A parent who teaches evening electronics classes wants one cardboard desk robot, for use at home and to show in class. It has a head and two arms. When somebody comes near, it looks round and waves. Pupils should see how it works, so head and body must open by hand, without tools. It runs for a few hours a day in a dry room, and children will sometimes hold a limb while it moves.

The owner already has two boards that must be used:

- an Uno R3 pattern controller, 68.6 x 53.3 mm, with a USB-B socket (12 x 11 mm) and a power jack (9 x 11 mm) on one short edge;
- an HC-SR04 rangefinder, 45 x 20 mm, with two 16 mm cans 26 mm apart.

Power comes by one USB lead from a 5 V, 3 A charger.

The work is done in a neighbourhood makers' workshop. It has 3D printers, a sheet laser, a small mill and lathe, woodworking and sewing machines and an electronics bench. Parts and sheet stock come from web shops and local merchants.

| Need | Target or limit |
|---|---|
| Quantity | 1 a year |
| Width, arms hanging | 150 mm at most |
| Height, head closed | 165 mm at most |
| Mass with USB lead | 200 g at most |
| Head turns | 60° or more each way |
| Arms rise from hanging | 150° or more, within 1 s |
| Notices a person | 1 m ahead |
| Power, everything moving | 2.6 W at 5 V |
| All limbs held at once | controller keeps running |
| Push of the USB plug | 35 N |
| Spending beyond the two boards | €40 at most |

## Design

**What the wave and the pupils ask for**

The arms carry nothing. Even 10 g with its centre 20 mm from the shoulder needs only 0.01 × 9.81 × 0.02 = 0.002 N m. The real loads come from people: a held limb, which stalls its motor, and the push of the USB plug. Head and body must also open by hand.

**Three joints, driven directly**

1. *Motors.* I take three 9 g hobby servos, rated 0.06 N m and 0.18 N m at stall. They hold an angle without extra sensors, and at 500°/s an arm rises 150° in 0.3 s. Standard servos of about 40 g would bring the robot from 137 g to 137 + 3 × 31 = 230 g, over the limit.

2. *Neck torque.* A 35 g head with its mass at 30 mm has 3.2 × 10⁻⁵ kg m². Reaching 8.7 rad/s in 0.05 s takes about 0.006 N m, a tenth of the rating. No joint needs an outer bearing or linkage.

3. *Where the servos sit.* Their cases pass inward through the walls. Mounted outside, each shoulder would move out by the case's 15.9 mm, and the robot would be 132 + 32 = 164 mm wide. Inside, the neck servo hangs from the lid between the shoulder servos, with 11 mm to each.

**A body round the controller**

4. *Controller.* It lies flat with its ports to the rear. Turned so that its ports came out of a side wall, it would make the torso 82 mm wide and the robot 82 + 2 × 33 = 148 mm, hard against the limit, with the USB lead beside a swinging arm. The torso is 66 x 82 mm outside and leaves 4.8 mm beside the board.

5. *Height.* The shoulder axis is 61 mm up, 1 mm of it the pads under the torso, and the fingertips reach 57 mm, so they swing just over 3 mm above the desk. Arms 20 mm longer would wave better, but shoulders and head would rise with them, from 147 to 167 mm. I keep the short arms.

6. *Plug push.* The ports sit in holes cut 0.08 mm small. Three card layers, each 30 x 8 mm, stand against the board's front edge. At 35 N their glue carries 35 / 240 = 0.15 MPa on average, and more at the end by the USB socket, where the push lands. The board still lifts out over them, once the shoulder servos are out.

**Holding a servo in 1.5 mm card**

7. *Window.* A window 0.08 mm narrower than the case grips its long flanks, so the card's edges take the torque and two screws only hold the servo in. At stall the flanks carry about 0.18 / 0.0152 = 12 N each. A second layer glued behind halves the pressure and gives the screws 3 mm of card.

8. *Lead.* The window has 0.6 mm of spare length and a 0.6 mm notch at the other end. Together they pass the 1.1 mm lead. The price is only 0.9 mm of card between each screw's thread and the opening.

9. *Horn to limb.* The servo's own double horn lies in a recess of its shape in a card plate, which is glued to the limb. The plate is as thick as the horn, 1.5 mm. An M2 x 6 screw clamps limb and horn to the spline with 3.3 mm of thread, so no printed hub is needed.

**A head that looks, and opens**

10. *Sensor place.* A rangefinder fixed in the torso would need no moving cable, but could not look aside. It goes in the head, which is a 50 mm cube: 45 mm of board, 1 mm at each side and two walls. The cans stand 7.5 mm out of the face, so the card does not shade their sound.

11. *Closure.* The top and rear flaps hinge on scored creases. A paper tongue on the rear flap's tab goes through a slot in the top flap and catches with two barbs 0.75 mm past the slot's ends. Lifting the tab draws them out.

12. *Ribbon.* It leaves low in the rear flap, loops behind the neck and enters the lid. At each opening its 1.3 mm wires are wedged into a 1.1 mm slit, which keeps the pull off the plugs. Its length lets the lid lie beside the torso while still connected.

13. *Lid.* It snaps over two lances cut in the torso's walls, with about 0.75 mm of catch. Pressing both in frees it.

**Current for three held limbs**

14. Each servo takes up to 0.7 A when stalled, 2.1 A together. The controller's own fuse holds 0.5 A. The servos are therefore fed from the USB socket's power legs, ahead of that fuse, through a resettable fuse on a plug-in adapter board. A fuse that held all 2.1 A would let held limbs keep 2.17 A on the USB-B contacts, which are rated for 1.5 A. This one holds 0.65 A, enough for the moving servos' 0.45 A, and trips at 1.3 A, as 1.3 + 0.07 = 1.37 A. Its resistance lowers only the servos' voltage. The rangefinder stays on the controller's 5 V pin. At the peak, 2.17 A through 0.15 ohm leaves 5 − 0.33 = 4.67 V, or about 4.65 V behind the controller's own fuse, and the controller needs 4.5 V.

**Staying on the desk**

15. *Pads.* A stalled arm pushes with 0.18 / 0.0573 = 3.1 N, more than the robot's 1.3 N weight, so standing loose it could tip itself over. Four reusable adhesive pads, 20 x 20 x 1 mm, hold the torso to the desk. Both arms held by the fingertips at the worst angle, 31° short of upright, pull with 2 × 3.1 N at 129 mm, or 0.80 N m, and the weight takes 0.05 N m of that. The two pads on the lifting side carry the rest, 0.75 / 0.064 = 11.7 N, or 11.7 / 800 = 0.015 MPa.

**Making one**

- *Card pieces:* cut on the laser, then creased and folded by hand. A steel-rule die would use up the €40 for one robot. Each piece must unfold to a flat blank; creases have a 1.5 mm inside radius, with 1 mm cut away where two meet.
- *Torso, head and arms:* one blank each, closed with glue tabs.
- *Lid and hands:* one folded blank each. Paper tape closes the lid's corners, and holds each horn in its plate until it is screwed down.
- *Plates, doublers and stop:* flat cuts.
- *Tongue:* 0.3 mm kraft liner, its end curled over a rod.
- *Adapter:* 1.6 mm FR4, etched, drilled and soldered.
- *Bought:* servos with horns and screws, M2 washer-head screws, pin headers, keyed plugs, the fuse and a capacitor for the adapter, ribbon, feed wire, USB lead, reusable adhesive pads.

**Putting it together, and back apart**

1. Fold the blanks, tape the lid's corners and glue the doublers behind the servo windows. Stick the pads under the torso, with their lower liners left on.
2. Solder the feed lead to the controller. Lower the controller in, slide its ports into the rear wall, then glue the stop.
3. Plug in the adapter.
4. Feed each shoulder servo's lead through its window, slide the servo home and screw it down. Connect the leads.
5. Set the servos to mid-travel. Fit the horns into their plates, assemble the arms and screw them on, pointing forward, through the holes in their outer walls.
6. Push the rangefinder through the eye holes from inside and glue it. Glue on the tongue and the head plate.
7. Fit the neck servo to the lid and screw on the head, facing forward, from above, with the top flap upright.
8. Connect the ribbon and neck lead, fold in the slack, snap on the lid and close the head. Peel the liners off the pads and press the robot onto the desk.

For service, the lid and flaps open by hand. Removing a limb takes a screwdriver.

**Check against the brief**

| Target | Verdict |
|---|---|
| Quantity 1 | Met; no special tooling |
| Width 150 mm | Met: 132 mm |
| Height 165 mm | Met: 147 mm over the folded tab |
| Mass 200 g | To be tested: 137 g estimated; dense card will add to it, and so will the rest of the USB lead, of which only about 0.1 m is drawn |
| Head 60° each way | Met by the servo: 90°, or 81° if the spline sits half a tooth off; closed, the head passes raised arms by 9 mm. The ribbon's pull at the ends is to be tested |
| Arms 150° within 1 s | Met: 180°, or 171° half a tooth off; 150° takes 0.3 s at rated speed |
| Person at 1 m | To be tested; the module is rated to 4 m. The controller's program for looking round and waving isn't shown here |
| 2.6 W at 5 V | To be tested: usual currents give 0.52 A × 5 V = 2.6 W, with nothing in hand |
| All limbs held | To be tested: 0.15 V in hand until the servos' fuse trips, which a weak charger could use up; until then 2.17 A is also more than the 1.5 A that a standard USB-B contact is rated for. The fuse's delay at 2.1 A is to be tested, as the servos also draw that at each start and a wave must not trip it, and once tripped it may leave the limbs limp until the USB plug is pulled. Before release the adapter needs a current limiter that keeps the total under 1.5 A; it isn't in the model yet |
| 35 N plug push | To be tested; the socket's axis lies 1.4 mm beyond the stop's end, so the port holes must keep the board straight, and the glue's peak at that end must be worked out |
| Opens by hand | To be tested: no tool is needed, but fingertips must press the lances in through 14.4 x 11.2 mm windows, and neither that force nor the barbs' pull is worked out |
| €40 | Not costed; the bought parts, card and FR4 must be priced before release |

Still open:

- Card crushes, so the grip at windows, horns and ports will loosen with use; the cut edges must be hardened with thin glue.
- The 0.9 mm of card beside the screws is the weakest spot of each servo seat. If it tears at stall, the doublers must be plywood.
- The USB plug must be out whenever the head is open, because the robot moves by itself when somebody comes near, and an open rear flap can strike a raised arm. A rule is not enough in class: the flap needs a switch that cuts the servos, still to be designed.
- The feed plug must be pulled while a computer loads the program. Whether that suits the owner has yet to be asked.
- The rangefinder's pins are not keyed, so its plug needs care, and a red mark at Vcc.

To test before release:

- The pads' grip on card, with both arms held at that worst angle, by the fingertips and also nearer the shoulder, where a stalled arm pulls harder. If they let go, the robot can tip itself over, and needs larger pads.
- A servo's heat with one limb held. At 0.7 + 2 × 0.15 = 1.0 A the fuse needn't trip, so the controller's program must stop the pulses after each move. The servos' wear over a few hours a day is also unknown.

design.py (build123d, millimetres) builds the pieces and their assembly, and ends with product, the parts list, where each made piece names the folder of its shop programs. Its other words: bodies: what moves as one, the first standing still; joins: how the copies of a body hold; joints: a tree, each at 0 in the pose drawn; after: joints that move first; holds_by: the pair that keeps a setting, or hand, or load; cables: drawn only; order: each copy with the way it comes from, and how far; show: about six seconds of the product at work; beside: lies by the product; flexes: a piece that bends as the hinge; limbs: a latch, tab or flap that bends as part of its piece; yearly: how many are made in a year; spec: the ratings, loads, sizes and flows of such a product; drives: what moves each axis; tools: tool points with their payload. Part 1 of 2:

FILE: design.py
"""Cardboard desk robot: a rangefinder head and two arms on three 9 g servos."""
import math

from build123d import *


# Board and creases
CARD = 1.5
FOLD_R = CARD
BEND = CARD + FOLD_R  # what a square crease takes from each panel
GLUE = 0.05  # glue line of a tab that lies on its own blank
RELIEF = 1  # cut between two creases that meet at a corner
NEUTRAL = 0.38  # where in its thickness a crease keeps its length
SCORE = 0.3  # width and depth of the score along a crease
FLUTE, FLUTE_OPEN = 3.4, (2.1, 1.2)  # open flutes along a scored crease: slits where it is folded once, engraved on a hinge
HINGE_T = 0.3
TAPE = 0.2  # self-adhesive paper
GRIP = 0.08  # port holes, servo windows and horn recesses are this much smaller than their parts

# Head
HEAD = 50  # a cube when shut
EYE_D, EYE_PITCH, EYE_Z = 17, 26.8, 33.5
SLOT, SLOT_BACK = (22, 2), 8  # and its middle from the top flap's free edge
SIDE_TAB, TAB_TAPER = 9.5, 4.5
TOP_OPEN, REAR_OPEN = 40, 62  # degrees from shut
TOP_SHORT = 0.6  # the top flap ends so far before the side walls, clear of the lock tab's round crease
LOCK_ROOT, LOCK_TIP, LOCK_L, LOCK_SET = 24, 19, 8.5, 12  # the rear flap's tab, and the degrees by which it leans in
CABLE_HOLE, CABLE_HOLE_UP = (11, 4), 10  # passes a four-way 2.54 mm plug, low in the rear flap
CABLE_SLIT = 1.1  # beside that hole: the ribbon is wedged into it, which keeps its pull off the plugs
TONGUE_T, TONGUE_W, TONGUE_FLAT = 0.3, 15, 15  # a strip of kraft liner, glued on after folding, and its straight length
TONGUE_CURL, TONGUE_CURL_R, TONGUE_TIP = 45, 14, 1  # degrees, radius, and a tapered lead-in
BARB, BARB_AT, BARB_LAND, BARB_RAMP = 0.75, 2, 1, 7  # past each end of the slot; along the tongue: its back, its point, its lead-in
HEAD_PLATE = (42, 42)

# Torso and lid
TORSO_W, TORSO_D, TORSO_H = 66, 82, 77  # 5 mm of room round the controller
TORSO_TAB, RESET_HOLE = 10, 5
LID_PLAY, SKIRT, LID_CABLE_Y = 0.2, 12, 31
LATCH, LATCH_SET, LATCH_DOWN = (14, 11), 5, 4  # a lance in the front and the rear wall: size, degrees bent out, root under the rim
HASP, HASP_BAR, HASP_TAPER = 32, 4, 3  # the skirt's tab that snaps over it, and the card left under its window
CORNER_TAPE, CORNER_R = (12, 8), 0.5  # leg and height
NECK_Y, SHOULDER_Z = -14, 60
DOUBLER = (38, 22)
STOP, STOP_X, STOP_LAYERS = (30, 8), -5, 3  # a pad before the controller takes the USB plug's push; the board lifts out over it
DESK_PAD, DESK_PAD_AT = (20, 20, 1), (19, 27)  # adhesive, under the floor's corners: a stalled arm could tip the robot over
PILOT = 1.5  # for the 2 mm tapping screws that come with a servo
LEAD_ROOM, LEAD_NOTCH = 0.6, 4  # at each end of a servo's window, which together pass its lead, and the width of the notch

# Arms
ARM, ARM_L, ARM_PIVOT = 18, 64, 19  # square, length, and the shoulder axis from the upper end
SEAM, SEAM_TAPER, TUCK, TUCK_TAPER, SEAM_GAP = 4, 8, 6, 2.5, 0.5  # glue tabs of the long seam and the end caps
ARM_PLATE, HORN_TAPE = (38, 16), (38, 14)
SCREW_HOLE, DRIVER_HOLE = 2.4, 7  # for the horn's screw in an arm's inner wall and the head's floor; for its head in the outer wall
FINGER_W, FINGER_PITCH, FINGER_ROOT, FINGER_TIP, KNUCKLE = 4, 6, 3, 5.5, 30

# 9 g micro servo of the SG90 pattern, from under its ears on the output's axis
SERVO_L, SERVO_W, SERVO_UP, SERVO_DOWN, SERVO_AXIS, SERVO_SEAMS = 22.8, 12.2, 6.8, 15.9, 6.1, (-11, 3.6)
EARS, EAR_T, EAR_PITCH, EAR_HOLE = 32.3, 2.5, 27.8, 2.1
COLLAR_D, COLLAR_TOP, GEAR_COVER_D, OUTPUT_PLAY = 11.6, 10.8, 5.6, 0.1
SPLINE_D, SPLINE_ROOT, SPLINE_TEETH, SPLINE_TOP, HORN_PRESS = 4.8, 4.4, 21, 13.8, 0.04
HORN_L, HORN_T, HORN_TOP, HORN_ROOT_W, HORN_TIP_D, HORN_HOLES = 32, 1.5, 15, 6, 4, (6, 8, 10, 12, 14)
HUB_D, HUB_LOW = 7, 11.3
EAR_SCREW, HORN_SCREW, HORN_PITCH, OUTPUT_THREAD = (2, 7), (2, 6), 0.4, 4.5
HORN_FLANGE = (6, 0.5)  # the horn screw's washer head, which bears on the card
LEAD_Z, LEAD_WIRE, LEAD_SUNK = -12, 1.1, 1

# HC-SR04 rangefinder, from the middle of its board's front
SONAR, SONAR_HOLES, SONAR_PINS_Y = (45, 20), (41, 16.5), -8
CAN_D, CAN_PITCH, CAN_H, CAN_BORE, CAN_DEEP = 16, 26, 12, 13.4, 5
GAUZE_SUNK, GAUZE_T, GAUZE_PITCH, GAUZE_HOLE = 0.6, 0.3, 1.2, 0.7
CRYSTAL, CRYSTAL_H, CRYSTAL_Y = (10, 4), 3, 7
SONAR_CHIP, SONAR_CHIP_PITCH, SONAR_CHIP_Y = (4, 9, 1.5), 15, 2

# 2.54 mm pin strips, sockets and crimp plugs; a spring contact closes on its pin
PITCH, PIN, PIN_OUT, PIN_TAIL, SOCKET_H, PLUG_H = 2.54, 0.64, 6, 3, 8.5, 14
CONTACT, CONTACT_DEEP = 0.6, 6.5
KEY, SHROUD_WALL, SHROUD_H, SHROUD_PLAY, SHROUD_LEAD_IN = 0.8, 1, 9.5, 0.1, 0.4  # a plug's two bevels, and the shroud that takes it one way only

# Uno R3 controller, from the corner beside its power jack, on its top
PCB, UNO_L, UNO_W, UNO_LEGS = 1.6, 68.58, 53.34, 2
UNO_OUTLINE = [(0, 0), (66, 0), (66, 2.5), (UNO_L, 5), (UNO_L, 38), (66, 40.5), (66, 52), (64.5, UNO_W), (0, UNO_W)]
UNO_HOLES, UNO_HOLE_D = [(14, 2.5), (15.2, 50.8), (66, 7.6), (66, 35.6)], 3.2
USB_B, USB_Y, USB_OUT, USB_AXIS = (16, 12, 11), 38.1, 6.3, 6  # USB-B socket: length, width and height
JACK, JACK_Y, JACK_OUT, JACK_AXIS = (14, 9, 11), 7.62, 1.9, 6.5  # 5.5 x 2.1 barrel socket
RESET, RESET_X, RESET_Y, RESET_Z = (3.5, 6, 7.5), 2, 49.5, 4  # a switch that lies on its side at the rear edge
POWER_ROW, DIGITAL_ROW, PIN_5V, PIN_D7 = 2.54, 50.8, 38.1, 45.72
LOW_PINS = (PIN_D7 + 3.5 * PITCH, DIGITAL_ROW)  # the middle of D0 to D7
UNO_SOCKETS = [((PIN_5V - PITCH / 2, POWER_ROW), 8), ((57.15, POWER_ROW), 6), ((30.23, DIGITAL_ROW), 10), (LOW_PINS, 8)]
UNO_CHIPS = [((46.5, 16.5), (36, 10, 7)), ((20, 35), (5, 5, 1)), ((7.5, 17.5), (3.5, 6.5, 1.6)), ((65, 28), (5, 7.6, 8.5))]  # processor, USB bridge, regulator, ICSP
UNO_CRYSTAL, UNO_CAPACITORS = (19, 26), [(18.5, 9), (25.5, 9)]
UNO_LUGS = [(4, USB_Y - USB_B[1] / 2), (4, USB_Y + USB_B[1] / 2), (5, JACK_Y), (11, JACK_Y)]
USB_LEGS, USB_LEG_PITCH = (7.7, USB_Y), (2, 2.5)  # the socket's four contacts, under the board

# Adapter board, in the controller's x and y
ADAPTER_X, ADAPTER_NOTCH = (33, 66), (43.5, 44)  # from and to; the notch leaves D8 to D13 free
ADAPTER_R, ADAPTER_HOLE = 1, 1
SERVO_ROW, SERVO_STEP, SONAR_ROW, FEED_Y = 61, 14, 48, 33
HEADERS = {  # middle, angle and pins of each strip
    "power": ((PIN_5V + PITCH, POWER_ROW), 0, 3),
    "signal": (LOW_PINS, 0, 8),
    "right": ((SERVO_ROW, UNO_W / 2 - SERVO_STEP), 90, 3),
    "neck": ((SERVO_ROW, UNO_W / 2), 90, 3),
    "left": ((SERVO_ROW, UNO_W / 2 + SERVO_STEP), 90, 3),
    "sonar": ((SONAR_ROW, UNO_W / 2), 90, 4),
    "feed": ((PIN_5V, FEED_Y), 90, 2),
}
UNDER = ("power", "signal")  # the strips that point down, into the controller
CAPACITOR, CAPACITOR_PITCH, CAPACITOR_HOLE = (PIN_5V, 14), 2.5, 0.8  # its plus leg; it steadies the servos' supply
FUSE, FUSE_PITCH = (PIN_5V, 23), 5.1  # resettable, its two legs in holes like the capacitor's

# Leads
USB_B_NOSE, USB_A_NOSE, USB_NOSE_L, USB_DEEP = (8, 7.3), (12, 4.5), 12, 9  # USB-B and USB-A shells
USB_B_GRIP, USB_A_GRIP, USB_GRIP_L, USB_RELIEF, USB_CABLE = (12, 11), (16, 8), 18, 8, 3.5
USB_A_PLACE, USB_BIGHT = (-34, 60), (-12, 104)  # the lead lies on the desk behind the robot
RIBBON_WIRE = 1.3
RIBBON_LOOP = [((33, 94), (1, 0.2)), ((50, 100), (1, 0)), ((57, 93), (0, -1)), ((50, 86), (-1, 0))]  # y, z and heading of the neck's slack
RIBBON_FOLDS = [((35, 27), (0, -1)), ((28, 20), (-1, 0)), ((21, 27), (0, 1)), ((21, 64), (0, 1)), ((14, 71), (-1, 0)), ((7, 64), (0, -1)),
                ((0, 42), (-1, -0.4))]  # the rest of a 300 mm ribbon lies in the torso, and lets the lid be lifted and set down beside it
LEAD_BIGHT, LEAD_RUN = (19, 20, 51), (4, 42)  # the shoulder leads' spare length in the torso
NECK_LOOP = [((-31, 60), (0, -1)), ((-24, 53), (1, 0)), ((-7, 57), (1, 0)), ((-1, 51), (0, -1)), ((-7, 45), (-1, -0.2))]  # lets the lid be lifted
FEED_WIRE = 1.4  # 22 AWG
FEED_RUN = [((-3, 21, 2.4), (0, -1, 0), (-1, 0, 0)), ((12, 15, 2.4), (1, 0.7, 0), (0.7, -1, 0)), ((25, 23, 2.4), (1, -0.3, 0), (-0.3, -1, 0)),
            ((30.4, 17, 7), (0, -0.5, 1), (0, -1, -0.5)), ((24, 18, 30), (-1, -0.5, 1), (0.5, -1, 0)),
            ((8, 8, 41), (-0.5, -1, 0), (1, -0.5, 0))]  # point, heading and way across: under the controller, up its side, over to the adapter

# Places worked out from the sizes
SERVO_MID = SERVO_AXIS - SERVO_L / 2
EAR_HOLES = [(SERVO_MID + side * EAR_PITCH / 2, 0) for side in (-1, 1)]
LID_W, LID_D = (size + 2 * (LID_PLAY + CARD) for size in (TORSO_W, TORSO_D))
LID_Z = TORSO_H + BEND - math.sqrt(FOLD_R**2 - (FOLD_R - LID_PLAY) ** 2)  # the torso's rim seats in the lid's creases
HEAD_Z = LID_Z + HORN_TOP
HEAD_FLAT = HEAD - 2 * BEND
SIDE_D = HEAD - BEND - CARD - GLUE  # side walls and top flap, from their creases to the rear flap
REAR_L = HEAD - BEND - CARD
TOP_L = SIDE_D - TOP_SHORT
TONGUE_LAP = HEAD_FLAT - TOP_L + SLOT_BACK - SLOT[1] / 2  # glued under the lock tab, from its crease to the slot's rear edge
LATCH_Z = TORSO_H - LATCH_DOWN
CATCH_H = LATCH[1] * math.cos(math.radians(LATCH_SET)) + BEND * math.sin(math.radians(LATCH_SET))
UNO_Z = CARD + UNO_LEGS + PCB
REACH = ARM_L - ARM_PIVOT + BEND + FINGER_ROOT + FINGER_TIP

CORNERS = [(1, 1), (-1, 1), (-1, -1), (1, -1)]
ABOVE, BELOW, FORWARD, BACK, ACROSS = [0, 0, 1], [0, 0, -1], [0, -1, 0], [0, 1, 0], [1, 0, 0]
UP, DOWN = (Align.CENTER, Align.MIN), (Align.CENTER, Align.MAX)
STAND = (Align.CENTER, Align.CENTER, Align.MIN)
HANG = (Align.CENTER, Align.CENTER, Align.MAX)


def beyond(edge, angle, thick=CARD, radius=FOLD_R):
    """The panel past a crease. A panel's x runs along its crease, y away from it, z into the card; a positive angle folds toward z."""
    centre = thick + radius if angle > 0 else -radius
    return edge * Pos(0, 0, centre) * Rot(angle, 0, 0) * Pos(0, 0, -centre)


def fold(panel, at, heading, length, angle=90, thick=CARD, radius=FOLD_R, flutes=False, score=False):
    """Adds a crease at a panel's edge, leaving it at heading degrees from its y, and gives the next panel."""
    edge = panel * Pos(*at) * Rot(0, 0, heading)
    axis = Axis((0, 0, thick + radius if angle > 0 else -radius), (angle, 0, 0))
    with BuildPart() as crease:
        with BuildSketch(Plane.XZ):
            Rectangle(length, thick, align=UP)
        revolve(axis=axis, revolution_arc=abs(angle))
        if flutes:
            arc = math.degrees(FLUTE_OPEN[1] / (radius + thick / 2))
            with BuildSketch(Plane(beyond(Pos(), (angle - arc) / 2, thick, radius) * Plane.XZ.location)):
                with GridLocations(FLUTE, 0, int(length / FLUTE), 1):
                    Rectangle(FLUTE_OPEN[0], thick, align=UP)
            revolve(axis=axis, revolution_arc=arc, mode=Mode.SUBTRACT)
        if score:
            with Locations(beyond(Pos(), angle / 2, thick, radius)):
                Box(length, SCORE, SCORE, mode=Mode.SUBTRACT)
    add(edge * crease.part)
    return beyond(edge, angle, thick, radius)


def allowance(angle):
    """The card that a crease takes."""
    return math.radians(angle) * (FOLD_R + NEUTRAL * CARD)


def ajar(edge, angle):
    """The flap past a hinge that is folded only so far. The hinge has the card of a square crease, so that the flap can shut."""
    return beyond(beyond(edge, angle / 2) * Pos(0, allowance(90 - angle)), angle / 2)  # what is not bent yet is a land at the score


def score_of(edge, angle):
    """The middle of a hinge's land, on the outer face."""
    return beyond(edge, angle / 2) * Pos(0, allowance(90 - angle) / 2)


def pivot(edge, angle):
    """The line under the score about which the flap swings until it is square."""
    drawn, shut = ajar(Pos(), angle).position, beyond(Pos(), 90).position
    return edge * Pos((drawn + shut) / 2 + Vector(1, 0, 0).cross(shut - drawn) / (2 * math.tan(math.radians(90 - angle) / 2)))


def hinge(edge, length, angle, flap_w=None):
    """Adds a hinge, which may widen to flap_w past its score, and gives its flap."""
    land = fold(edge, (0, 0), 0, length, angle / 2)
    with BuildSketch() as outline:
        Rectangle(length, allowance(90 - angle), align=UP)
    extrude(land * outline.sketch, amount=CARD)
    return fold(land, (0, allowance(90 - angle)), 0, flap_w or length, angle / 2)


def tab(root, depth, taper):
    with BuildSketch() as outline:
        Polygon((-root / 2, 0), (root / 2, 0), (root / 2 - taper, depth), (taper - root / 2, depth), align=None)
    return outline.sketch


def servo_seat():
    """Window and screw pilots for a 9 g servo, about its output. The window grips the case's flanks, which carry the torque.
    The case goes in against the far end, with its lead in the notch, and is then slid home against the notched end."""
    with BuildSketch() as seat:
        with Locations((SERVO_MID - LEAD_ROOM / 2, 0)):
            Rectangle(SERVO_L + LEAD_ROOM, SERVO_W - GRIP)
        with Locations((SERVO_AXIS, 0)):
            Rectangle(2 * LEAD_ROOM, LEAD_NOTCH)
        with Locations(*EAR_HOLES):
            Circle(PILOT / 2)
    return seat.sketch


def ribbon_way():
    """A slit that grips the ribbon, about the ribbon's middle, and beside it the hole for its plug."""
    wide = 4 * RIBBON_WIRE + RELIEF
    with BuildSketch() as opening:
        Rectangle(wide, CABLE_SLIT)
        with Locations(((wide + CABLE_HOLE[0]) / 2, 0)):
            Rectangle(*CABLE_HOLE)
    return opening.sketch


def horn_outline(less=0):
    tip, root_r, tip_r = (HORN_L - HORN_TIP_D) / 2, (HORN_ROOT_W - less) / 2, (HORN_TIP_D - less) / 2
    with BuildSketch() as outline:
        Polygon((0, -root_r), (tip, -tip_r), (tip, tip_r), (0, root_r), align=None)
        with Locations((tip, 0)):
            Circle(tip_r)
        mirror(about=Plane.YZ)
        Circle((HUB_D - less) / 2)
    return outline.sketch


def spline(less=0):
    with BuildSketch() as teeth:
        corners = [Vector(((SPLINE_ROOT if k % 2 else SPLINE_D) - less) / 2, 0).rotate(Axis.Z, 180 * k / SPLINE_TEETH) for k in range(2 * SPLINE_TEETH)]
        Polygon(*corners, align=None)
    return teeth.sketch


# The head's panels: its origin is under the middle of its floor
FACE = Plane((0, -HEAD / 2, HEAD / 2), x_dir=(-1, 0, 0), z_dir=(0, 1, 0)).location
TOP_EDGE, REAR_EDGE = FACE * Pos(0, HEAD_FLAT / 2), Pos(0, HEAD_FLAT / 2)
REAR_FLAP = ajar(REAR_EDGE, 90 - REAR_OPEN)
LOCK_EDGE = REAR_FLAP * Pos(0, REAR_L + TONGUE_T)  # folded, the tab lies on the top flap with the tongue between them
LOCK_TAB = ajar(LOCK_EDGE, LOCK_SET)
HINGES = {  # edge, length and angle as folded
    "top flap": (TOP_EDGE, HEAD_FLAT - 2 * RELIEF, 90 - TOP_OPEN),
    "rear flap": (REAR_EDGE, HEAD - CARD, 90 - REAR_OPEN),
    "lock tab": (LOCK_EDGE, LOCK_ROOT, LOCK_SET),
}


def make_head(scored=True):
    """Without its scores it is the plain form that the blank is unfolded from."""
    side_h = HEAD_FLAT - 2 * (CARD + GLUE)
    with BuildPart() as head:
        with BuildSketch(FACE):
            Rectangle(HEAD_FLAT, HEAD_FLAT)
            with Locations((0, EYE_Z - HEAD / 2)), GridLocations(EYE_PITCH, 0, 2, 1):
                Circle(EYE_D / 2, mode=Mode.SUBTRACT)  # round the HC-SR04's 16 mm cans, 26 apart, which the inner edges locate
        extrude(amount=CARD)

        for hand in (-1, 1):
            side = fold(FACE, (hand * HEAD_FLAT / 2, 0), -90 * hand, HEAD - 2 * CARD - RELIEF, score=scored)
            with BuildSketch(side):
                Rectangle(side_h, SIDE_D, align=UP)
            extrude(amount=CARD)
            for end, reach in ((hand, HEAD_FLAT), (-hand, SIDE_D)):  # a tab glued to the floor, and one that carries the top flap
                flap = fold(side, (end * side_h / 2, (reach + RELIEF) / 2), -90 * end, reach - RELIEF, flutes=end != hand)
                extrude(flap * tab(reach - RELIEF, SIDE_TAB, TAB_TAPER), amount=CARD)

        with BuildSketch(hinge(*HINGES["top flap"], HEAD - CARD)):
            Rectangle(HEAD - CARD, TOP_L, align=UP)
            with Locations((0, TOP_L - SLOT_BACK)):
                Rectangle(*SLOT, mode=Mode.SUBTRACT)
        extrude(amount=CARD)

        with BuildSketch(fold(FACE, (0, -HEAD_FLAT / 2), 180, HEAD_FLAT - 2 * RELIEF, score=scored)):
            Rectangle(HEAD - CARD, HEAD_FLAT, align=UP)
            with Locations((0, HEAD_FLAT / 2)):
                Circle(SCREW_HOLE / 2, mode=Mode.SUBTRACT)  # on the neck's axis
        extrude(amount=CARD)

        with BuildSketch(hinge(*HINGES["rear flap"])):
            Rectangle(HEAD, REAR_L, align=UP)
            Rectangle(LOCK_ROOT, REAR_L + TONGUE_T, align=UP)
            with Locations((0, CABLE_HOLE_UP)):
                add(ribbon_way(), mode=Mode.SUBTRACT)
        extrude(amount=CARD)

        extrude(hinge(*HINGES["lock tab"]) * tab(LOCK_ROOT, LOCK_L, (LOCK_ROOT - LOCK_TIP) / 2), amount=CARD)

        if scored:
            for name, (edge, length, angle) in HINGES.items():
                with BuildSketch(score_of(edge, angle)):
                    Rectangle(length, SCORE)
                    if name == "top flap":
                        with GridLocations(FLUTE, 0, int(length / FLUTE), 1):
                            Rectangle(*FLUTE_OPEN)
                extrude(amount=SCORE, mode=Mode.SUBTRACT)
    return head.part


def make_tongue():
    """Its origin is where its glue ends, over the slot's rear edge. It folds down round that edge, which keeps the rear flap shut;
    its barbs go through one after the other and catch under the top flap. Lifting the lock tab's tip draws them out again."""
    neck, point = TONGUE_W / 2, SLOT[0] / 2 + BARB
    with BuildPart() as tongue:
        with BuildSketch():
            with Locations((0, -TONGUE_LAP)):
                Rectangle(TONGUE_W, TONGUE_LAP + TONGUE_FLAT, align=UP)
            Polygon((neck, 0), (point, BARB_AT), (point, BARB_AT + BARB_LAND), (neck, BARB_AT + BARB_LAND + BARB_RAMP), align=None)
            mirror(about=Plane.YZ)
        extrude(amount=TONGUE_T)
        tip = fold(Pos(), (0, TONGUE_FLAT), 0, TONGUE_W, -TONGUE_CURL, TONGUE_T, TONGUE_CURL_R)
        extrude(tip * tab(TONGUE_W, TONGUE_TIP, TONGUE_TIP), amount=TONGUE_T)
    return tongue.part


def make_torso():
    floor_w, floor_d, wall_h = TORSO_W - 2 * BEND, TORSO_D - 2 * BEND, TORSO_H - BEND
    end_w = floor_w - 2 * (CARD + GLUE)
    with BuildPart() as torso:
        Box(floor_w, floor_d, CARD, align=STAND)
        for hand in (-1, 1):
            side = fold(Pos(), (hand * floor_w / 2, 0), -90 * hand, TORSO_D - 2 * RELIEF)
            with BuildSketch(side):
                Rectangle(TORSO_D - 2 * RELIEF, wall_h, align=UP)
                with Locations(Location((0, SHOULDER_Z - BEND), 90 + 90 * hand)):
                    add(servo_seat(), mode=Mode.SUBTRACT)
            extrude(amount=CARD)
        for end in (-1, 1):
            wall = fold(Pos(), (0, end * floor_d / 2), 90 - 90 * end, end_w)
            with BuildSketch(wall):
                Rectangle(end_w, wall_h, align=UP)
                with Locations((0, LATCH_Z - BEND)):
                    Rectangle(LATCH[0] + 2 * CARD, LATCH[1] + 2 * CARD, align=DOWN, mode=Mode.SUBTRACT)
                if end > 0:  # the Uno's USB-B socket and power jack, and its reset button
                    for (_, wide, high), across in ((USB_B, USB_Y), (JACK, JACK_Y)):
                        with Locations((across - UNO_W / 2, UNO_Z + high / 2 - BEND)):
                            Rectangle(wide - GRIP, high - GRIP, mode=Mode.SUBTRACT)
                    with Locations((RESET_Y - UNO_W / 2, UNO_Z + RESET_Z - BEND)):
                        Circle(RESET_HOLE / 2, mode=Mode.SUBTRACT)
            extrude(amount=CARD)
            with BuildSketch(fold(wall, (0, LATCH_Z - BEND), 180, LATCH[0], -LATCH_SET)):  # the lid's catch: it gives as the lid passes, and is pressed in to free it
                Rectangle(*LATCH, align=UP)
            extrude(amount=CARD)
            for hand in (-1, 1):  # tabs glued inside the side walls
                flap = fold(wall, (hand * end_w / 2, (wall_h + RELIEF) / 2), -90 * hand, wall_h - RELIEF)
                extrude(flap * tab(wall_h - RELIEF, TORSO_TAB, TAB_TAPER), amount=CARD)
    return torso.part


def make_lid():
    top = Rot(0, 180, 0)
    top_w, top_d = LID_W - 2 * BEND, LID_D - 2 * BEND
    window = LID_Z - BEND - LATCH_Z  # down the skirt; its lower edge lies just under the catch's end
    with BuildPart() as lid:
        with BuildSketch(top):
            Rectangle(top_w, top_d)
            with Locations(Location((0, NECK_Y), -90)):
                add(servo_seat(), mode=Mode.SUBTRACT)
            with Locations((0, LID_CABLE_Y)):
                add(ribbon_way(), mode=Mode.SUBTRACT)
        extrude(amount=CARD)
        for hand in (-1, 1):
            with BuildSketch(fold(top, (hand * top_w / 2, 0), -90 * hand, LID_D - 2 * RELIEF)):
                Rectangle(LID_D - 2 * RELIEF, SKIRT - BEND, align=UP)
            extrude(amount=CARD)
            with BuildSketch(fold(top, (0, hand * top_d / 2), 90 - 90 * hand, top_w - 2 * RELIEF)):
                Rectangle(TORSO_W, SKIRT - BEND, align=UP)
                with Locations((0, SKIRT - BEND)):
                    add(tab(HASP, window + CATCH_H + HASP_BAR - (SKIRT - BEND), HASP_TAPER))
                with Locations((0, window)):
                    Rectangle(LATCH[0] + 2 * LID_PLAY, CATCH_H, align=UP, mode=Mode.SUBTRACT)
            extrude(amount=CARD)
    return lid.part


def make_corner_tape():
    """Its origin is on the corner that it wraps; its legs run along -x and -y."""
    leg, high = CORNER_TAPE
    first = Plane((-CORNER_R, TAPE, 0), x_dir=(0, 0, -1), z_dir=(0, -1, 0)).location
    with BuildPart() as tape:
        with BuildSketch(first):
            Rectangle(high, leg, align=DOWN)
        extrude(amount=TAPE)
        with BuildSketch(fold(first, (0, 0), 0, high, 90, TAPE, CORNER_R)):
            Rectangle(high, leg, align=UP)
        extrude(amount=TAPE)
    return tape.part


def make_doubler():
    with BuildPart() as doubler:
        with BuildSketch():
            with Locations((SERVO_MID, 0)):
                Rectangle(*DOUBLER)
            add(servo_seat(), mode=Mode.SUBTRACT)
        extrude(amount=CARD)
    return doubler.part


def make_stop():
    with BuildPart() as stop:
        Box(*STOP, CARD, align=STAND)
    return stop.part


def make_desk_pad():
    with BuildPart() as pad:
        Box(*DESK_PAD, align=STAND)
    return pad.part


def make_arm():
    """Its origin is on the shoulder axis, on the wall that faces the torso; x points to the hand."""
    wall = ARM - 2 * BEND
    low_wall = wall - CARD - GLUE  # under the outer wall, where a tab is glued
    inner_l = ARM_L - 2 * BEND
    inner = Pos(ARM_L / 2 - ARM_PIVOT, 0)
    with BuildPart() as arm:
        with BuildSketch(inner):
            Rectangle(inner_l, wall)
        extrude(amount=CARD)

        front = fold(inner, (0, wall / 2), 0, ARM_L)
        with BuildSketch(front):
            Rectangle(ARM_L, wall, align=UP)
        extrude(amount=CARD)
        with BuildSketch(fold(front, (0, wall), 0, ARM_L)):
            Rectangle(ARM_L, ARM - BEND - SEAM_GAP, align=UP)
        extrude(amount=CARD)

        back = fold(inner, (0, -wall / 2), 180, ARM_L)
        with BuildSketch(back):
            Rectangle(ARM_L, low_wall, align=UP)
        extrude(amount=CARD)
        seam_l = inner_l - 2 * RELIEF
        seam = fold(back, (0, low_wall), 0, seam_l)
        extrude(seam * tab(seam_l, SEAM, SEAM_TAPER), amount=CARD)

        for end in (-1, 1):  # end caps, each with a tab glued under the outer wall
            cap = fold(inner, (end * inner_l / 2, 0), -90 * end, wall - 2 * RELIEF)
            with BuildSketch(cap):
                Rectangle(ARM - 2 * CARD - SEAM_GAP, low_wall, align=UP)
            extrude(amount=CARD)
            tuck = fold(cap, (0, low_wall), 0, wall - 2 * RELIEF)
            extrude(tuck * tab(wall - 2 * RELIEF, TUCK, TUCK_TAPER), amount=CARD)

        Cylinder(SCREW_HOLE / 2, CARD, align=STAND, mode=Mode.SUBTRACT)  # the horn's screw clamps the inner wall to the horn
        with Locations((0, 0, ARM)):
            Hole(DRIVER_HOLE / 2, ARM / 2)
    return arm.part


def make_fingers():
    """A palm glued to the arm's end, with three fingers and a thumb."""
    palm_w, palm_l = 2 * FINGER_PITCH + FINGER_W, ARM - 2 * BEND
    with BuildPart() as fingers:
        Box(palm_w, palm_l, CARD, align=STAND)
        for across, side in ((-FINGER_PITCH, 1), (0, 1), (FINGER_PITCH, 1), (0, -1)):
            root = fold(Pos(), (across, side * palm_l / 2), 90 - 90 * side, FINGER_W)
            with BuildSketch(root):
                Rectangle(FINGER_W, FINGER_ROOT, align=UP)
            extrude(amount=CARD)
            tip = fold(root, (0, FINGER_ROOT), 0, FINGER_W, KNUCKLE)
            with BuildSketch(tip):
                Rectangle(FINGER_W, FINGER_TIP - FINGER_W / 2, align=UP)
                with Locations((0, FINGER_TIP - FINGER_W / 2)):
                    Circle(FINGER_W / 2)
            extrude(amount=CARD)
    return fingers.part


def horn_plate(size):
    with BuildPart() as plate:
        with BuildSketch():
            Rectangle(*size)
            add(horn_outline(GRIP), mode=Mode.SUBTRACT)  # grips the servo's double horn, whose flanks drive the plate
        extrude(amount=CARD)
    return plate.part


def make_head_plate():
    return horn_plate(HEAD_PLATE)


def make_arm_plate():
    return horn_plate(ARM_PLATE)


def make_horn_tape():
    with BuildPart() as tape:
        with BuildSketch():
            Rectangle(*HORN_TAPE)
            Circle((HUB_D + RELIEF) / 2, mode=Mode.SUBTRACT)
        extrude(amount=TAPE)
    return tape.part


def adapter_outline():
    (x0, x1), (notch_x, notch_y) = ADAPTER_X, ADAPTER_NOTCH
    return [(x0, 0), (x1, 0), (x1, UNO_W), (notch_x, UNO_W), (notch_x, notch_y), (x0, notch_y)]


def make_adapter():
    with BuildPart() as board:
        with BuildSketch() as outline:
            Polygon(*adapter_outline(), align=None)
            fillet(outline.vertices(), ADAPTER_R)
            for at, turn, ways in HEADERS.values():
                with Locations(Location(at, turn)), GridLocations(PITCH, 0, ways, 1):
                    Circle(ADAPTER_HOLE / 2, mode=Mode.SUBTRACT)
            with Locations(CAPACITOR), Locations((0, 0), (CAPACITOR_PITCH, 0)):
                Circle(CAPACITOR_HOLE / 2, mode=Mode.SUBTRACT)
            with Locations(FUSE), GridLocations(FUSE_PITCH, 0, 2, 1):
                Circle(CAPACITOR_HOLE / 2, mode=Mode.SUBTRACT)
        extrude(amount=PCB)
    return board.part


def make_servo_case():
    with BuildPart() as case:
        with BuildSketch(Plane.XY.offset(-SERVO_DOWN)), Locations((SERVO_MID, 0)):
            RectangleRounded(SERVO_L, SERVO_W, 0.6)
        extrude(amount=SERVO_DOWN + SERVO_UP)
        for z in SERVO_SEAMS:  # between bottom, middle and top cover
            with BuildSketch(Plane.XY.offset(z)), Locations((SERVO_MID, 0)):
                Rectangle(SERVO_L, SERVO_W)
                RectangleRounded(SERVO_L - 0.5, SERVO_W - 0.5, 0.4, mode=Mode.SUBTRACT)
            extrude(amount=0.25, mode=Mode.SUBTRACT)
        with BuildSketch():  # ears
            with Locations((SERVO_MID, 0)):
                RectangleRounded(EARS, SERVO_W, 1)
                with GridLocations(EARS, 0, 2, 1):
                    Rectangle(EARS - EAR_PITCH, 1, mode=Mode.SUBTRACT)
            with Locations(*EAR_HOLES):
                Circle(EAR_HOLE / 2, mode=Mode.SUBTRACT)
        extrude(amount=EAR_T)
        with BuildSketch(Plane.XY.offset(SERVO_UP)):  # over the output gear and the gears' pin
            Circle(COLLAR_D / 2)
            with Locations((-COLLAR_D / 2, 0)):
                Circle(GEAR_COVER_D / 2)
        extrude(amount=COLLAR_TOP - SERVO_UP)
        with Locations((0, 0, COLLAR_TOP)):
            Hole((SPLINE_D + OUTPUT_PLAY) / 2, COLLAR_TOP - SERVO_UP)  # the output's plain bearing
        with Locations((SERVO_AXIS, 0, LEAD_Z)):
            Box(2 * LEAD_SUNK, 3 * LEAD_WIRE + 0.6, LEAD_WIRE + 0.6, mode=Mode.SUBTRACT)  # where the lead comes out
    return case.part


def make_servo_output():
    with BuildPart() as output:
        with Locations((0, 0, SERVO_UP)):
            Cylinder(SPLINE_D / 2, HUB_LOW - SERVO_UP, align=STAND)
        extrude(Pos(0, 0, HUB_LOW) * spline(), amount=SPLINE_TOP - HUB_LOW)
        with Locations((0, 0, SPLINE_TOP)):
            Hole(HORN_SCREW[0] / 2, OUTPUT_THREAD)
    return output.part


def make_horn():
    with BuildPart() as horn:
        with BuildSketch(Plane.XY.offset(HORN_TOP - HORN_T)):
            add(horn_outline())
            with Locations(*[(side * x, 0) for side in (-1, 1) for x in HORN_HOLES]):
                Circle(0.5, mode=Mode.SUBTRACT)
        extrude(amount=HORN_T)
        with Locations((0, 0, HUB_LOW)):
            Cylinder(HUB_D / 2, HORN_TOP - HORN_T - HUB_LOW, align=STAND)
        extrude(Pos(0, 0, HUB_LOW) * spline(HORN_PRESS), amount=SPLINE_TOP - HUB_LOW, mode=Mode.SUBTRACT)
        Hole(EAR_HOLE / 2)
    return horn.part


def pan_screw(d, length, head_d, head_h, point):
    with BuildPart() as screw:
        Cylinder(head_d / 2, head_h, align=STAND)
        fillet(screw.edges().sort_by(Axis.Z)[-1], head_h / 2)
        Cylinder(d / 2, length - point, align=HANG)
        if point:
            with Locations((0, 0, -length)):
                Cone(0.2, d / 2, point, align=STAND)
        with Locations((0, 0, head_h)), PolarLocations(0, 2, angular_range=180):
            Box(d, d / 4, head_h / 2, align=HANG, mode=Mode.SUBTRACT)  # cross recess
    return screw.part


def make_ear_screw():
    return pan_screw(*EAR_SCREW, 3.8, 1.6, 1.6)


def make_horn_screw():
    with BuildPart() as screw:
        add(pan_screw(*HORN_SCREW, 4, 1.8, 0))
        Cylinder(HORN_FLANGE[0] / 2, HORN_FLANGE[1], align=STAND)
    return screw.part


def make_sonar_board():
    with BuildPart() as board:
        with BuildSketch():
            Rectangle(*SONAR)
            with GridLocations(*SONAR_HOLES, 2, 2):
                Circle(0.9, mode=Mode.SUBTRACT)
        extrude(amount=-PCB)
    return board.part


def make_sonar_cans():
    with BuildPart() as cans:
        with GridLocations(CAN_PITCH, 0, 2, 1):
            Cylinder(CAN_D / 2, CAN_H, align=STAND)
        fillet(cans.edges().group_by(Axis.Z)[-1], 0.5)
        with Locations((0, 0, CAN_H)), GridLocations(CAN_PITCH, 0, 2, 1):
            Hole(CAN_BORE / 2, CAN_DEEP)
        with Locations((0, 0, CAN_H - CAN_DEEP)), GridLocations(CAN_PITCH, 0, 2, 1):
            Cone(1, 3.5, 2, align=STAND)  # radiating cone
        with BuildSketch(), Locations((0, CRYSTAL_Y)):
            SlotOverall(*CRYSTAL)  # the crystal, which stops against the face
        extrude(amount=CRYSTAL_H)
    return cans.part


def make_sonar_mesh():
    """The black liner and gauze of one can."""
    with BuildPart() as mesh:
        with Locations((0, 0, CAN_H - CAN_DEEP)):
            Cylinder(CAN_BORE / 2, CAN_DEEP - GAUZE_SUNK, align=STAND)
            Cylinder(CAN_BORE / 2 - GAUZE_T, CAN_DEEP - GAUZE_SUNK - GAUZE_T, align=STAND, mode=Mode.SUBTRACT)
        with BuildSketch(Plane.XY.offset(CAN_H - GAUZE_SUNK)):
            across = int(CAN_BORE / GAUZE_PITCH)
            with Locations(*[at for at in GridLocations(GAUZE_PITCH, GAUZE_PITCH, across, across).local_locations if at.position.length < CAN_BORE / 2 - GAUZE_PITCH]):
                Rectangle(GAUZE_HOLE, GAUZE_HOLE)
        extrude(amount=-GAUZE_T, mode=Mode.SUBTRACT)
    return mesh.part


def make_sonar_chips():
    with BuildPart() as chips:
        with Locations((0, 0, -PCB)):
            with Locations((0, SONAR_CHIP_Y)), GridLocations(SONAR_CHIP_PITCH, 0, 3, 1):
                Box(*SONAR_CHIP, align=HANG)
            with Locations((0, SONAR_PINS_Y)):  # Vcc, Trig, Echo, Gnd
                Box(4 * PITCH, PITCH, PITCH, align=HANG)
                with GridLocations(PITCH, 0, 4, 1):
                    Box(PIN, PIN, PITCH + PIN_OUT, align=HANG)
    return chips.part


def make_uno_board():
    with BuildPart() as board:
        with BuildSketch():
            Polygon(*UNO_OUTLINE, align=None)
            with Locations(*UNO_HOLES):
                Circle(UNO_HOLE_D / 2, mode=Mode.SUBTRACT)
        extrude(amount=-PCB)
    return board.part


def make_uno_metal():
    """The controller's USB socket, and its other metal parts."""
    with BuildPart() as metal:
        with Locations((USB_B[0] / 2 - USB_OUT, USB_Y)):
            Box(*USB_B, align=STAND)
        with BuildSketch(Plane.YZ.offset(-USB_OUT)), Locations((USB_Y, USB_AXIS)):
            add(usb_b_outline(PIN - CONTACT))  # its springs close on the plug
        extrude(amount=USB_DEEP, mode=Mode.SUBTRACT)
        with BuildSketch(), Locations(UNO_CRYSTAL):
            SlotOverall(11, 4.5)  # crystal
        extrude(amount=3.5)
        with Locations(*UNO_CAPACITORS):
            Cylinder(3.15, 5.5, align=STAND)  # supply capacitors
        with Locations((RESET_X, RESET_Y)):
            Box(*RESET, align=STAND)
        with Locations((0, 0, -PCB)):  # soldered legs, on which the board stands
            with Locations(*UNO_LUGS):
                Cylinder(1.2, UNO_LEGS, align=HANG)
            with Locations(USB_LEGS), GridLocations(*USB_LEG_PITCH, 2, 2):
                Cylinder(0.4, UNO_LEGS, align=HANG)
            for at, ways in UNO_SOCKETS:
                with Locations(at), GridLocations(PITCH, 0, ways, 1):
                    Box(1, 1, UNO_LEGS, align=HANG)
    return metal.part


def make_uno_sockets():
    """The controller's headers, power jack, chips and reset button."""
    with BuildPart() as black:
        for at, ways in UNO_SOCKETS:
            with Locations(at):
                Box(ways * PITCH, PITCH, SOCKET_H, align=STAND)
                with Locations((0, 0, SOCKET_H)), GridLocations(PITCH, 0, ways, 1):
                    Box(CONTACT, CONTACT, CONTACT_DEEP, align=HANG, mode=Mode.SUBTRACT)
        with Locations((JACK[0] / 2 - JACK_OUT, JACK_Y)):
            Box(*JACK, align=STAND)
        with BuildSketch(Plane.YZ.offset(-JACK_OUT)), Locations((JACK_Y, JACK_AXIS)):
            Circle(3.15)
            Circle(1, mode=Mode.SUBTRACT)
        extrude(amount=9, mode=Mode.SUBTRACT)
        for at, size in UNO_CHIPS:
            with Locations(at):
                Box(*size, align=STAND)
        with BuildSketch(Plane.YZ.offset(RESET_X - RESET[0] / 2)), Locations((RESET_Y, RESET_Z)):
            Circle(1.75)  # reset button
        extrude(amount=-CARD)
    return black.part


def header(ways):
    """A 2.54 mm pin strip; the board's face is z = 0."""
    with BuildPart() as strip:
        Box(ways * PITCH, PITCH, PITCH, align=STAND)
        with Locations((0, 0, -PIN_TAIL)), GridLocations(PITCH, 0, ways, 1):
            Box(PIN, PIN, PIN_TAIL + PITCH + PIN_OUT, align=STAND)
    return strip.part


def plug_outline(ways, more=0):
    with BuildSketch() as outline:
        Rectangle(ways * PITCH + 2 * more, PITCH + 2 * more)
        chamfer(outline.vertices().group_by(Axis.Y)[-1], KEY)
    return outline.sketch


def keyed_header(ways):
    """A pin strip in a shroud, which guides its plug and refuses it turned round or a pin off."""
    with BuildPart() as shroud:
        Box(ways * PITCH + 2 * SHROUD_WALL, PITCH + 2 * SHROUD_WALL, SHROUD_H, align=STAND)
        extrude(Pos(0, 0, PITCH) * plug_outline(ways, SHROUD_PLAY), amount=SHROUD_H, mode=Mode.SUBTRACT)
        chamfer(shroud.faces().sort_by(Axis.Z)[-1].inner_wires()[0].edges(), SHROUD_LEAD_IN)
        add(header(ways))
    return shroud.part


def make_header_2():
    return keyed_header(2)


def make_header_3():
    return keyed_header(3)


def make_header_4():
    return keyed_header(4)


def make_header_8():
    return header(8)


def make_power_pins():
    return header(3)


def plug(ways):
    """A 2.54 mm crimp housing, keyed by two bevelled edges."""
    with BuildPart() as housing:
        extrude(plug_outline(ways), amount=PLUG_H)
        with GridLocations(PITCH, 0, ways, 1):
            Box(CONTACT, CONTACT, CONTACT_DEEP, align=STAND, mode=Mode.SUBTRACT)
    return housing.part


def make_feed_plug():
    return plug(2)


def make_servo_plug():
    return plug(3)


def make_ribbon_plug():
    return plug(4)


def usb_b_outline(less=0):
    with BuildSketch() as outline:
        Rectangle(USB_B_NOSE[0] - less, USB_B_NOSE[1] - less)
        chamfer(outline.vertices().group_by(Axis.Y)[-1], 1.4)
    return outline.sketch


def usb_grip(wide, high):
    """A moulded grip with its strain relief, running back from z = 0."""
    with BuildPart() as grip:
        with BuildSketch():
            RectangleRounded(wide, high, 2)
        extrude(amount=-USB_GRIP_L)
        with Locations((0, 0, -USB_GRIP_L)):
            Cone(USB_CABLE / 2 + 0.4, USB_CABLE / 2 + 1.4, USB_RELIEF, align=HANG)
    return grip.part


def make_usb_b_grip():
    return usb_grip(*USB_B_GRIP)


def make_usb_a_grip():
    return usb_grip(*USB_A_GRIP)


def make_usb_b_shell():
    with BuildPart() as shell:
        extrude(usb_b_outline(), amount=USB_NOSE_L)
    return shell.part


def make_usb_a_shell():
    with BuildPart() as shell:
        Box(*USB_A_NOSE, USB_NOSE_L, align=STAND)
        with Locations((0, USB_A_NOSE[1] / 5, USB_NOSE_L)):
            Box(11.4, 1.95, USB_DEEP, align=HANG, mode=Mode.SUBTRACT)
        with Locations((0, 0, USB_NOSE_L / 2)), GridLocations(USB_A_NOSE[0] / 2, 0, 2, 1):
            Box(2.3, USB_A_NOSE[1], 2.3, mode=Mode.SUBTRACT)  # latch windows
    return shell.part


# Where the units stand
TORSO_AT = Pos(0, 0, DESK_PAD[2])  # on its pads; the heights above are from the torso's underside
HEAD_AT = TORSO_AT * Pos(0, NECK_Y, HEAD_Z)
SERVO_AT = {
    "left": TORSO_AT * Plane((TORSO_W / 2, 0, SHOULDER_Z), x_dir=(0, 1, 0), z_dir=(1, 0, 0)).location,
    "right": TORSO_AT * Plane((-TORSO_W / 2, 0, SHOULDER_Z), x_dir=(0, 1, 0), z_dir=(-1, 0, 0)).location,
    "neck": TORSO_AT * Pos(0, NECK_Y, LID_Z) * Rot(0, 0, -90),
}
HORN_AT = {"left": SERVO_AT["left"] * Rot(0, 0, -90), "right": SERVO_AT["right"] * Rot(0, 0, 90), "neck": SERVO_AT["neck"]}
ARM_AT = [HORN_AT[side] * Pos(0, 0, HORN_TOP) for side in ("left", "right")]
UNO_AT = TORSO_AT * Pos(-UNO_W / 2, TORSO_D / 2 - CARD, UNO_Z) * Rot(0, 0, -90)
ADAPTER_AT = UNO_AT * Pos(0, 0, SOCKET_H + PITCH)
HEADER_AT = {name: ADAPTER_AT * Location(at, turn) * (Rot(180, 0, 0) if name in UNDER else Pos(0, 0, PCB)) for name, (at, turn, _) in HEADERS.items()}
SONAR_AT = HEAD_AT * Pos(0, CARD + CRYSTAL_H - HEAD / 2, EYE_Z) * Rot(90, 0, 0)
SONAR_PLUG_AT = SONAR_AT * Pos(0, SONAR_PINS_Y, -PCB - PITCH) * Rot(180, 0, 0)
TONGUE_AT = HEAD_AT * LOCK_TAB * Pos(0, TONGUE_LAP, CARD)
PIVOT = {name: pivot(edge, angle).position for name, (edge, _, angle) in HINGES.items()}
USB_B_AT = UNO_AT * Plane.YZ.location * Pos(USB_Y, USB_AXIS, USB_DEEP - USB_OUT - USB_NOSE_L)
USB_A_AT = Pos(*USB_A_PLACE, USB_A_GRIP[1] / 2) * Rot(90, 0, 0)


def place(at, *point):
    return list((at * Pos(*point)).position)


def way(at, *direction):
    return list((at * Pos(*direction)).position - at.position)


def flat_cable(d, colours, stations):
    """Wires side by side. A station is a body, a point, a heading, the way across and the wires' spacing."""
    return [{"d": d, "finish": f"{colour} plastic",
             "through": [[body, list(Vector(point) + Vector(across).normalized() * spacing * (k - (len(colours) - 1) / 2)), list(heading)] for body, point, heading, across, spacing in stations]}
            for k, colour in enumerate(colours)]


def servo_lead(name, across, *loop):
    """From the servo's case, round its spare length, down into its plug on the adapter."""
    servo, strip = SERVO_AT[name], HEADER_AT[name]
    return flat_cable(LEAD_WIRE, ("brown", "red", "orange"), [
        ("torso", place(servo, SERVO_AXIS - LEAD_SUNK, 0, LEAD_Z), way(servo, 1, 0, 0), across, LEAD_WIRE),
        *[("torso", place(TORSO_AT, *point), heading, side, LEAD_WIRE) for point, heading, side in loop],
        ("torso", place(strip, 0, 0, PITCH + PLUG_H), BELOW, ACROSS, PITCH)])


def shoulder_lead(name, hand):
    (x, y, z), (run_y, run_z), (plug_x, plug_y, _) = LEAD_BIGHT, LEAD_RUN, place(HEADER_AT[name], 0, 0, 0)
    return servo_lead(name, (0, 0, -hand),
                      ((hand * x, y, z), (-0.3 * hand, 0, -1), (1, -hand, 0)),
                      ((plug_x, run_y, run_z), FORWARD, ACROSS),
                      ((plug_x, plug_y + PLUG_H / 2, run_z), FORWARD, ACROSS))


def feed_lead():
    """Soldered to the USB socket's 5 V and ground legs, ahead of the controller's fuse; it ends in a keyed plug on the adapter.
    They are the two on the power jack's side: red on pin 1, the further from the mouth, and black on pin 4. The other two are D- and D+."""
    legs = place(UNO_AT, USB_LEGS[0], USB_LEGS[1] - USB_LEG_PITCH[1] / 2, -PCB - UNO_LEGS / 2)
    return flat_cable(FEED_WIRE, ("red", "black"), [
        ("torso", legs, (-1, -1, 0), BACK, USB_LEG_PITCH[0]),
        *[("torso", place(TORSO_AT, *point), heading, across, FEED_WIRE) for point, heading, across in FEED_RUN],
        ("torso", place(HEADER_AT["feed"], 0, 0, PITCH + PLUG_H), BELOW, ACROSS, PITCH)])


def ribbon():
    """From the rangefinder through the rear flap's slit, shut or open, round a loop of slack and through the lid's slit to the adapter."""
    shut_and_open = [HEAD_AT * flap for flap in (beyond(REAR_EDGE, 90), REAR_FLAP)]
    return flat_cable(RIBBON_WIRE, ("red", "yellow", "green", "blue"), [
        ("head", place(SONAR_PLUG_AT, 0, 0, PLUG_H), BACK, ACROSS, PITCH),
        *[("head", place(flap, 0, CABLE_HOLE_UP, CARD / 2), way(flap, 0, 0, -1), ACROSS, RIBBON_WIRE) for flap in shut_and_open],
        *[("torso", place(TORSO_AT, 0, *point), (0, *heading), ACROSS, RIBBON_WIRE) for point, heading in RIBBON_LOOP],
        ("torso", place(TORSO_AT, 0, LID_CABLE_Y + 6 * RIBBON_WIRE, RIBBON_LOOP[-1][0][1]), FORWARD, ACROSS, RIBBON_WIRE),
        ("torso", place(TORSO_AT, 0, LID_CABLE_Y, LID_Z - CARD / 2), BELOW, ACROSS, RIBBON_WIRE),
        *[("torso", place(TORSO_AT, 0, *point), (0, *heading), ACROSS, RIBBON_WIRE) for point, heading in RIBBON_FOLDS],
        ("torso", place(HEADER_AT["sonar"], 0, 0, PITCH + PLUG_H), BELOW, ACROSS, PITCH)])

if __name__ == "__main__":
    doubler, case, output, horn, horn_tape = make_doubler(), make_servo_case(), make_servo_output(), make_horn(), make_horn_tape()
    arm, arm_plate, fingers, corner_tape, stop = make_arm(), make_arm_plate(), make_fingers(), make_corner_tape(), make_stop()
    ear_screw, horn_screw, mesh = make_ear_screw(), make_horn_screw(), make_sonar_mesh()
    header_3, servo_plug, ribbon_plug, desk_pad = make_header_3(), make_servo_plug(), make_ribbon_plug(), make_desk_pad()
    assembly = Compound(children=[
        TORSO_AT * make_torso(),  # Torso-1
        TORSO_AT * Pos(0, 0, LID_Z) * make_lid(),  # Lid-1
        *[TORSO_AT * Pos(x * LID_W / 2, y * LID_D / 2, LID_Z - (SKIRT + BEND) / 2) * Rot(0, 0, 90 * k) * corner_tape for k, (x, y) in enumerate(CORNERS)],  # Corner tape
        *[at * Pos(0, 0, -2 * CARD) * doubler for at in SERVO_AT.values()],  # Doubler
        *[at * case for at in SERVO_AT.values()],  # Servo case
        *[at * Pos(*hole, EAR_T) * ear_screw for at in SERVO_AT.values() for hole in EAR_HOLES],  # Ear screw
        *[at * output for at in HORN_AT.values()],  # Servo output
        *[at * horn for at in HORN_AT.values()],  # Horn
        *[at * Pos(0, 0, HORN_TOP - CARD - TAPE) * horn_tape for at in HORN_AT.values()],  # Horn tape
        *[at * Pos(0, 0, -CARD) * arm_plate for at in ARM_AT],  # Arm plate
        *[at * arm for at in ARM_AT],  # Arm
        *[at * Pos(ARM_L - ARM_PIVOT, 0, ARM / 2) * Rot(0, 90, 0) * Rot(0, 0, 90) * fingers for at in ARM_AT],  # Fingers
        *[at * Pos(0, 0, HORN_TOP + CARD) * horn_screw for at in HORN_AT.values()],  # Horn screw
        HORN_AT["neck"] * Pos(0, 0, HORN_TOP - CARD) * make_head_plate(),  # Head plate-1
        HEAD_AT * make_head(),  # Head-1
        TONGUE_AT * make_tongue(),  # Tongue-1
        SONAR_AT * make_sonar_board(),  # Rangefinder board-1
        SONAR_AT * make_sonar_cans(),  # Rangefinder cans-1
        *[SONAR_AT * Pos(side * CAN_PITCH / 2, 0) * mesh for side in (-1, 1)],  # Rangefinder mesh
        SONAR_AT * make_sonar_chips(),  # Rangefinder chips-1
        UNO_AT * make_uno_board(),  # Controller board-1
        UNO_AT * make_uno_metal(),  # Controller USB socket-1
        UNO_AT * make_uno_sockets(),  # Controller headers-1
        *[TORSO_AT * Pos(STOP_X, TORSO_D / 2 - CARD - UNO_L - STOP[1] / 2, CARD * n) * stop for n in range(1, STOP_LAYERS + 1)],  # Controller stop
        *[Pos(x * DESK_PAD_AT[0], y * DESK_PAD_AT[1]) * desk_pad for x, y in CORNERS],  # Desk pad
        ADAPTER_AT * make_adapter(),  # Adapter board-1
        *[HEADER_AT[name] * header_3 for name in SERVO_AT],  # Three-pin header
        HEADER_AT["feed"] * make_header_2(),  # Two-pin header-1
        HEADER_AT["power"] * make_power_pins(),  # Power pins-1
        HEADER_AT["sonar"] * make_header_4(),  # Four-pin header-1
        HEADER_AT["signal"] * make_header_8(),  # Eight-pin header-1
        *[HEADER_AT[name] * Pos(0, 0, PITCH) * servo_plug for name in SERVO_AT],  # Servo plug
        HEADER_AT["feed"] * Pos(0, 0, PITCH) * make_feed_plug(),  # Feed plug-1
        *[at * ribbon_plug for at in (HEADER_AT["sonar"] * Pos(0, 0, PITCH), SONAR_PLUG_AT)],  # Ribbon plug
        USB_B_AT * make_usb_b_shell(),  # USB B plug-1
        USB_B_AT * make_usb_b_grip(),  # USB B grip-1
        USB_A_AT * make_usb_a_shell(),  # USB A plug-1
        USB_A_AT * make_usb_a_grip(),  # USB A grip-1
    ])

KRAFT = "#a9743f card"
SERVO = "hobby servo micro 9 g, SG90, plastic gears, 0.18 N m, 4.8 V 0.7 A"
RANGEFINDER = "ultrasonic rangefinder module HC-SR04, 5 V 15 mA"
CONTROLLER = "controller module Arduino Uno R3 clone, 5 V from USB"
USB_B_END, USB_A_END = (f"USB plug, USB-{kind}, moulded on its cable with 20 AWG power cores, 5 V 3 A" for kind in "BA")


def card(name, finish=KRAFT, **more):
    return {name: {"folder": name.lower().replace(" ", "_"), "material": "card", "finish": finish, **more}}


def bought(name, unit, material, finish, grams, **more):
    return {name: {"bought": unit, "material": material, "finish": finish, "grams": grams, **more}}


def drive_body(n):
    """What turns with a servo. The screw holds link and horn on the spline; the tape only keeps the horn in its plate until then."""
    return [f"Servo output-{n}", f"Horn-{n}", f"Horn tape-{n}", f"Horn screw-{n}"]


def arm_body(n):
    return [*drive_body(n), f"Arm plate-{n}", f"Arm-{n}", f"Fingers-{n}"]


def arm_steps(n, hand):
    inward = [-hand, 0, 0]
    return [
        {"group": f"arm {n}", "steps": [
            {"put": [f"Arm-{n}"]},
            {"put": [f"Arm plate-{n}"], "from": inward, "travel": 10},
            {"put": [f"Horn-{n}"], "from": inward, "travel": 10},
            {"put": [f"Horn tape-{n}"], "from": inward, "travel": 10},
            {"put": [f"Fingers-{n}"], "from": [0, 0, -1], "travel": 10}]},
        {"put": [f"@arm {n}"], "from": [hand, 0, 0], "travel": 15},
        {"put": [f"Horn screw-{n}"], "from": [hand, 0, 0], "travel": 30}]


def servo_steps(n, name):
    """The lead is fed through the window first, and lies along the case's end until its root is inside."""
    servo, home = SERVO_AT[name], -LEAD_Z - LEAD_WIRE - 2 * CARD
    return [{"put": [f"Servo case-{n}", f"Servo output-{n}"], "path": [way(servo, 0, 0, home), way(servo, -LEAD_ROOM, 0, 0), way(servo, 0, 0, SERVO_DOWN)]},
            {"put": [f"Ear screw-{2 * n - 1}", f"Ear screw-{2 * n}"], "from": way(servo, 0, 0, 1), "travel": 25}]


SONAR_PARTS = ["Rangefinder board-1", "Rangefinder cans-1", "Rangefinder mesh-1", "Rangefinder mesh-2", "Rangefinder chips-1"]
UNO_PARTS = ["Controller board-1", "Controller USB socket-1", "Controller headers-1"]
STOPS = [f"Controller stop-{n}" for n in range(1, STOP_LAYERS + 1)]
DESK_PADS = [f"Desk pad-{n}" for n in (1, 2, 3, 4)]
PLATES = ["Arm plate-1", "Arm plate-2", "Head plate-1"]
SOCKETS = [*[f"Three-pin header-{n}" for n in (1, 2, 3)], "Four-pin header-1", "Two-pin header-1"]
STRIPS = ["Power pins-1", "Eight-pin header-1"]
AXES = {"left shoulder": 1, "right shoulder": 2, "neck": 3}
STALL = 0.18  # N m

product = {
    "name": "Cardboard desk robot with a rangefinder head",
    "yearly": 1,
    "pieces": {
        **card("Torso"), **card("Lid"), **card("Doubler"), **card("Controller stop"), **card("Head"), **card("Tongue", flexible=True), **card("Head plate"),
        **card("Arm"), **card("Arm plate"), **card("Fingers"), **card("Corner tape", "#c9a36b card"), **card("Horn tape", "#c9a36b card"),
        "Adapter board": {"folder": "adapter_board", "material": "FR4", "finish": "green plastic"},
        **bought("Servo case", SERVO, "PC", "#1f3fae plastic", 8.2),
        **bought("Servo output", SERVO, "acetal (POM)", "white plastic", 0.3,
                 threads=[{"male": False, "d": HORN_SCREW[0], "pitch": HORN_PITCH, "from": [0, 0, SPLINE_TOP], "to": [0, 0, SPLINE_TOP - OUTPUT_THREAD]}]),
        **bought("Horn", "double-arm horn for a 21-tooth 4.8 mm spline", "PA6", "white plastic", 0.3),
        "Ear screw": {"bought": "TAPPING {}x{}".format(*EAR_SCREW)},
        **bought("Horn screw", "washer-head screw M{}x{}, cross recess, flange {}".format(*HORN_SCREW, HORN_FLANGE[0]), "cold-heading steel C10C", "zinc steel", 0.35,
                 threads=[{"male": True, "d": HORN_SCREW[0], "pitch": HORN_PITCH, "from": [0, 0, 0], "to": [0, 0, -HORN_SCREW[1]]}]),
        **bought("Rangefinder board", RANGEFINDER, "FR4", "#1c4f9c plastic", 2.8),
        **bought("Rangefinder cans", RANGEFINDER, "aluminium", "aluminium", 4.4),
        **bought("Rangefinder mesh", RANGEFINDER, "PA6", "black plastic", 0.2),
        **bought("Rangefinder chips", RANGEFINDER, "PBT-GF30", "black plastic", 0.9),
        **bought("Controller board", CONTROLLER, "FR4", "#0f6f8f plastic", 11),
        **bought("Controller USB socket", CONTROLLER, "steel DC01", "nickel", 6),
        **bought("Controller headers", CONTROLLER, "PBT-GF30", "black plastic", 8),
        **bought("Two-pin header", "shrouded keyed pin header 1x2, 2.54 mm pitch, straight, 3 A", "brass pins in PBT", "black plastic", 0.35),
        **bought("Three-pin header", "shrouded keyed pin header 1x3, 2.54 mm pitch, straight, 3 A", "brass pins in PBT", "black plastic", 0.45),
        **bought("Four-pin header", "shrouded keyed pin header 1x4, 2.54 mm pitch, straight, 3 A", "brass pins in PBT", "black plastic", 0.55),
        **bought("Power pins", "pin header 1x3, 2.54 mm pitch, straight, 3 A", "brass pins in PBT", "black plastic", 0.18),
        **bought("Eight-pin header", "pin header 1x8, 2.54 mm pitch, straight, 3 A", "brass pins in PBT", "black plastic", 0.48),
        **bought("Feed plug", "keyed crimp plug 2-way, 2.54 mm pitch, 3 A", "PBT-GF30", "black plastic", 0.3),
        **bought("Servo plug", "keyed crimp plug 3-way, 2.54 mm pitch, 3 A", "PBT-GF30", "black plastic", 0.4),
        **bought("Ribbon plug", "keyed crimp plug 4-way, 2.54 mm pitch, 3 A", "PBT-GF30", "black plastic", 0.5),
        **bought("USB B plug", USB_B_END, "stainless steel 304", "nickel", 1.2),
        **bought("USB B grip", USB_B_END, "PVC", "#aab4c0 plastic", 3),
        **bought("USB A plug", USB_A_END, "stainless steel 304", "nickel", 1.3),
        **bought("USB A grip", USB_A_END, "PVC", "#aab4c0 plastic", 3),
        **bought("Desk pad", "reusable double-sided adhesive gel pad {}x{}x{}".format(*DESK_PAD), "acrylic gel", "#d5dadd plastic", 0.4),
    },
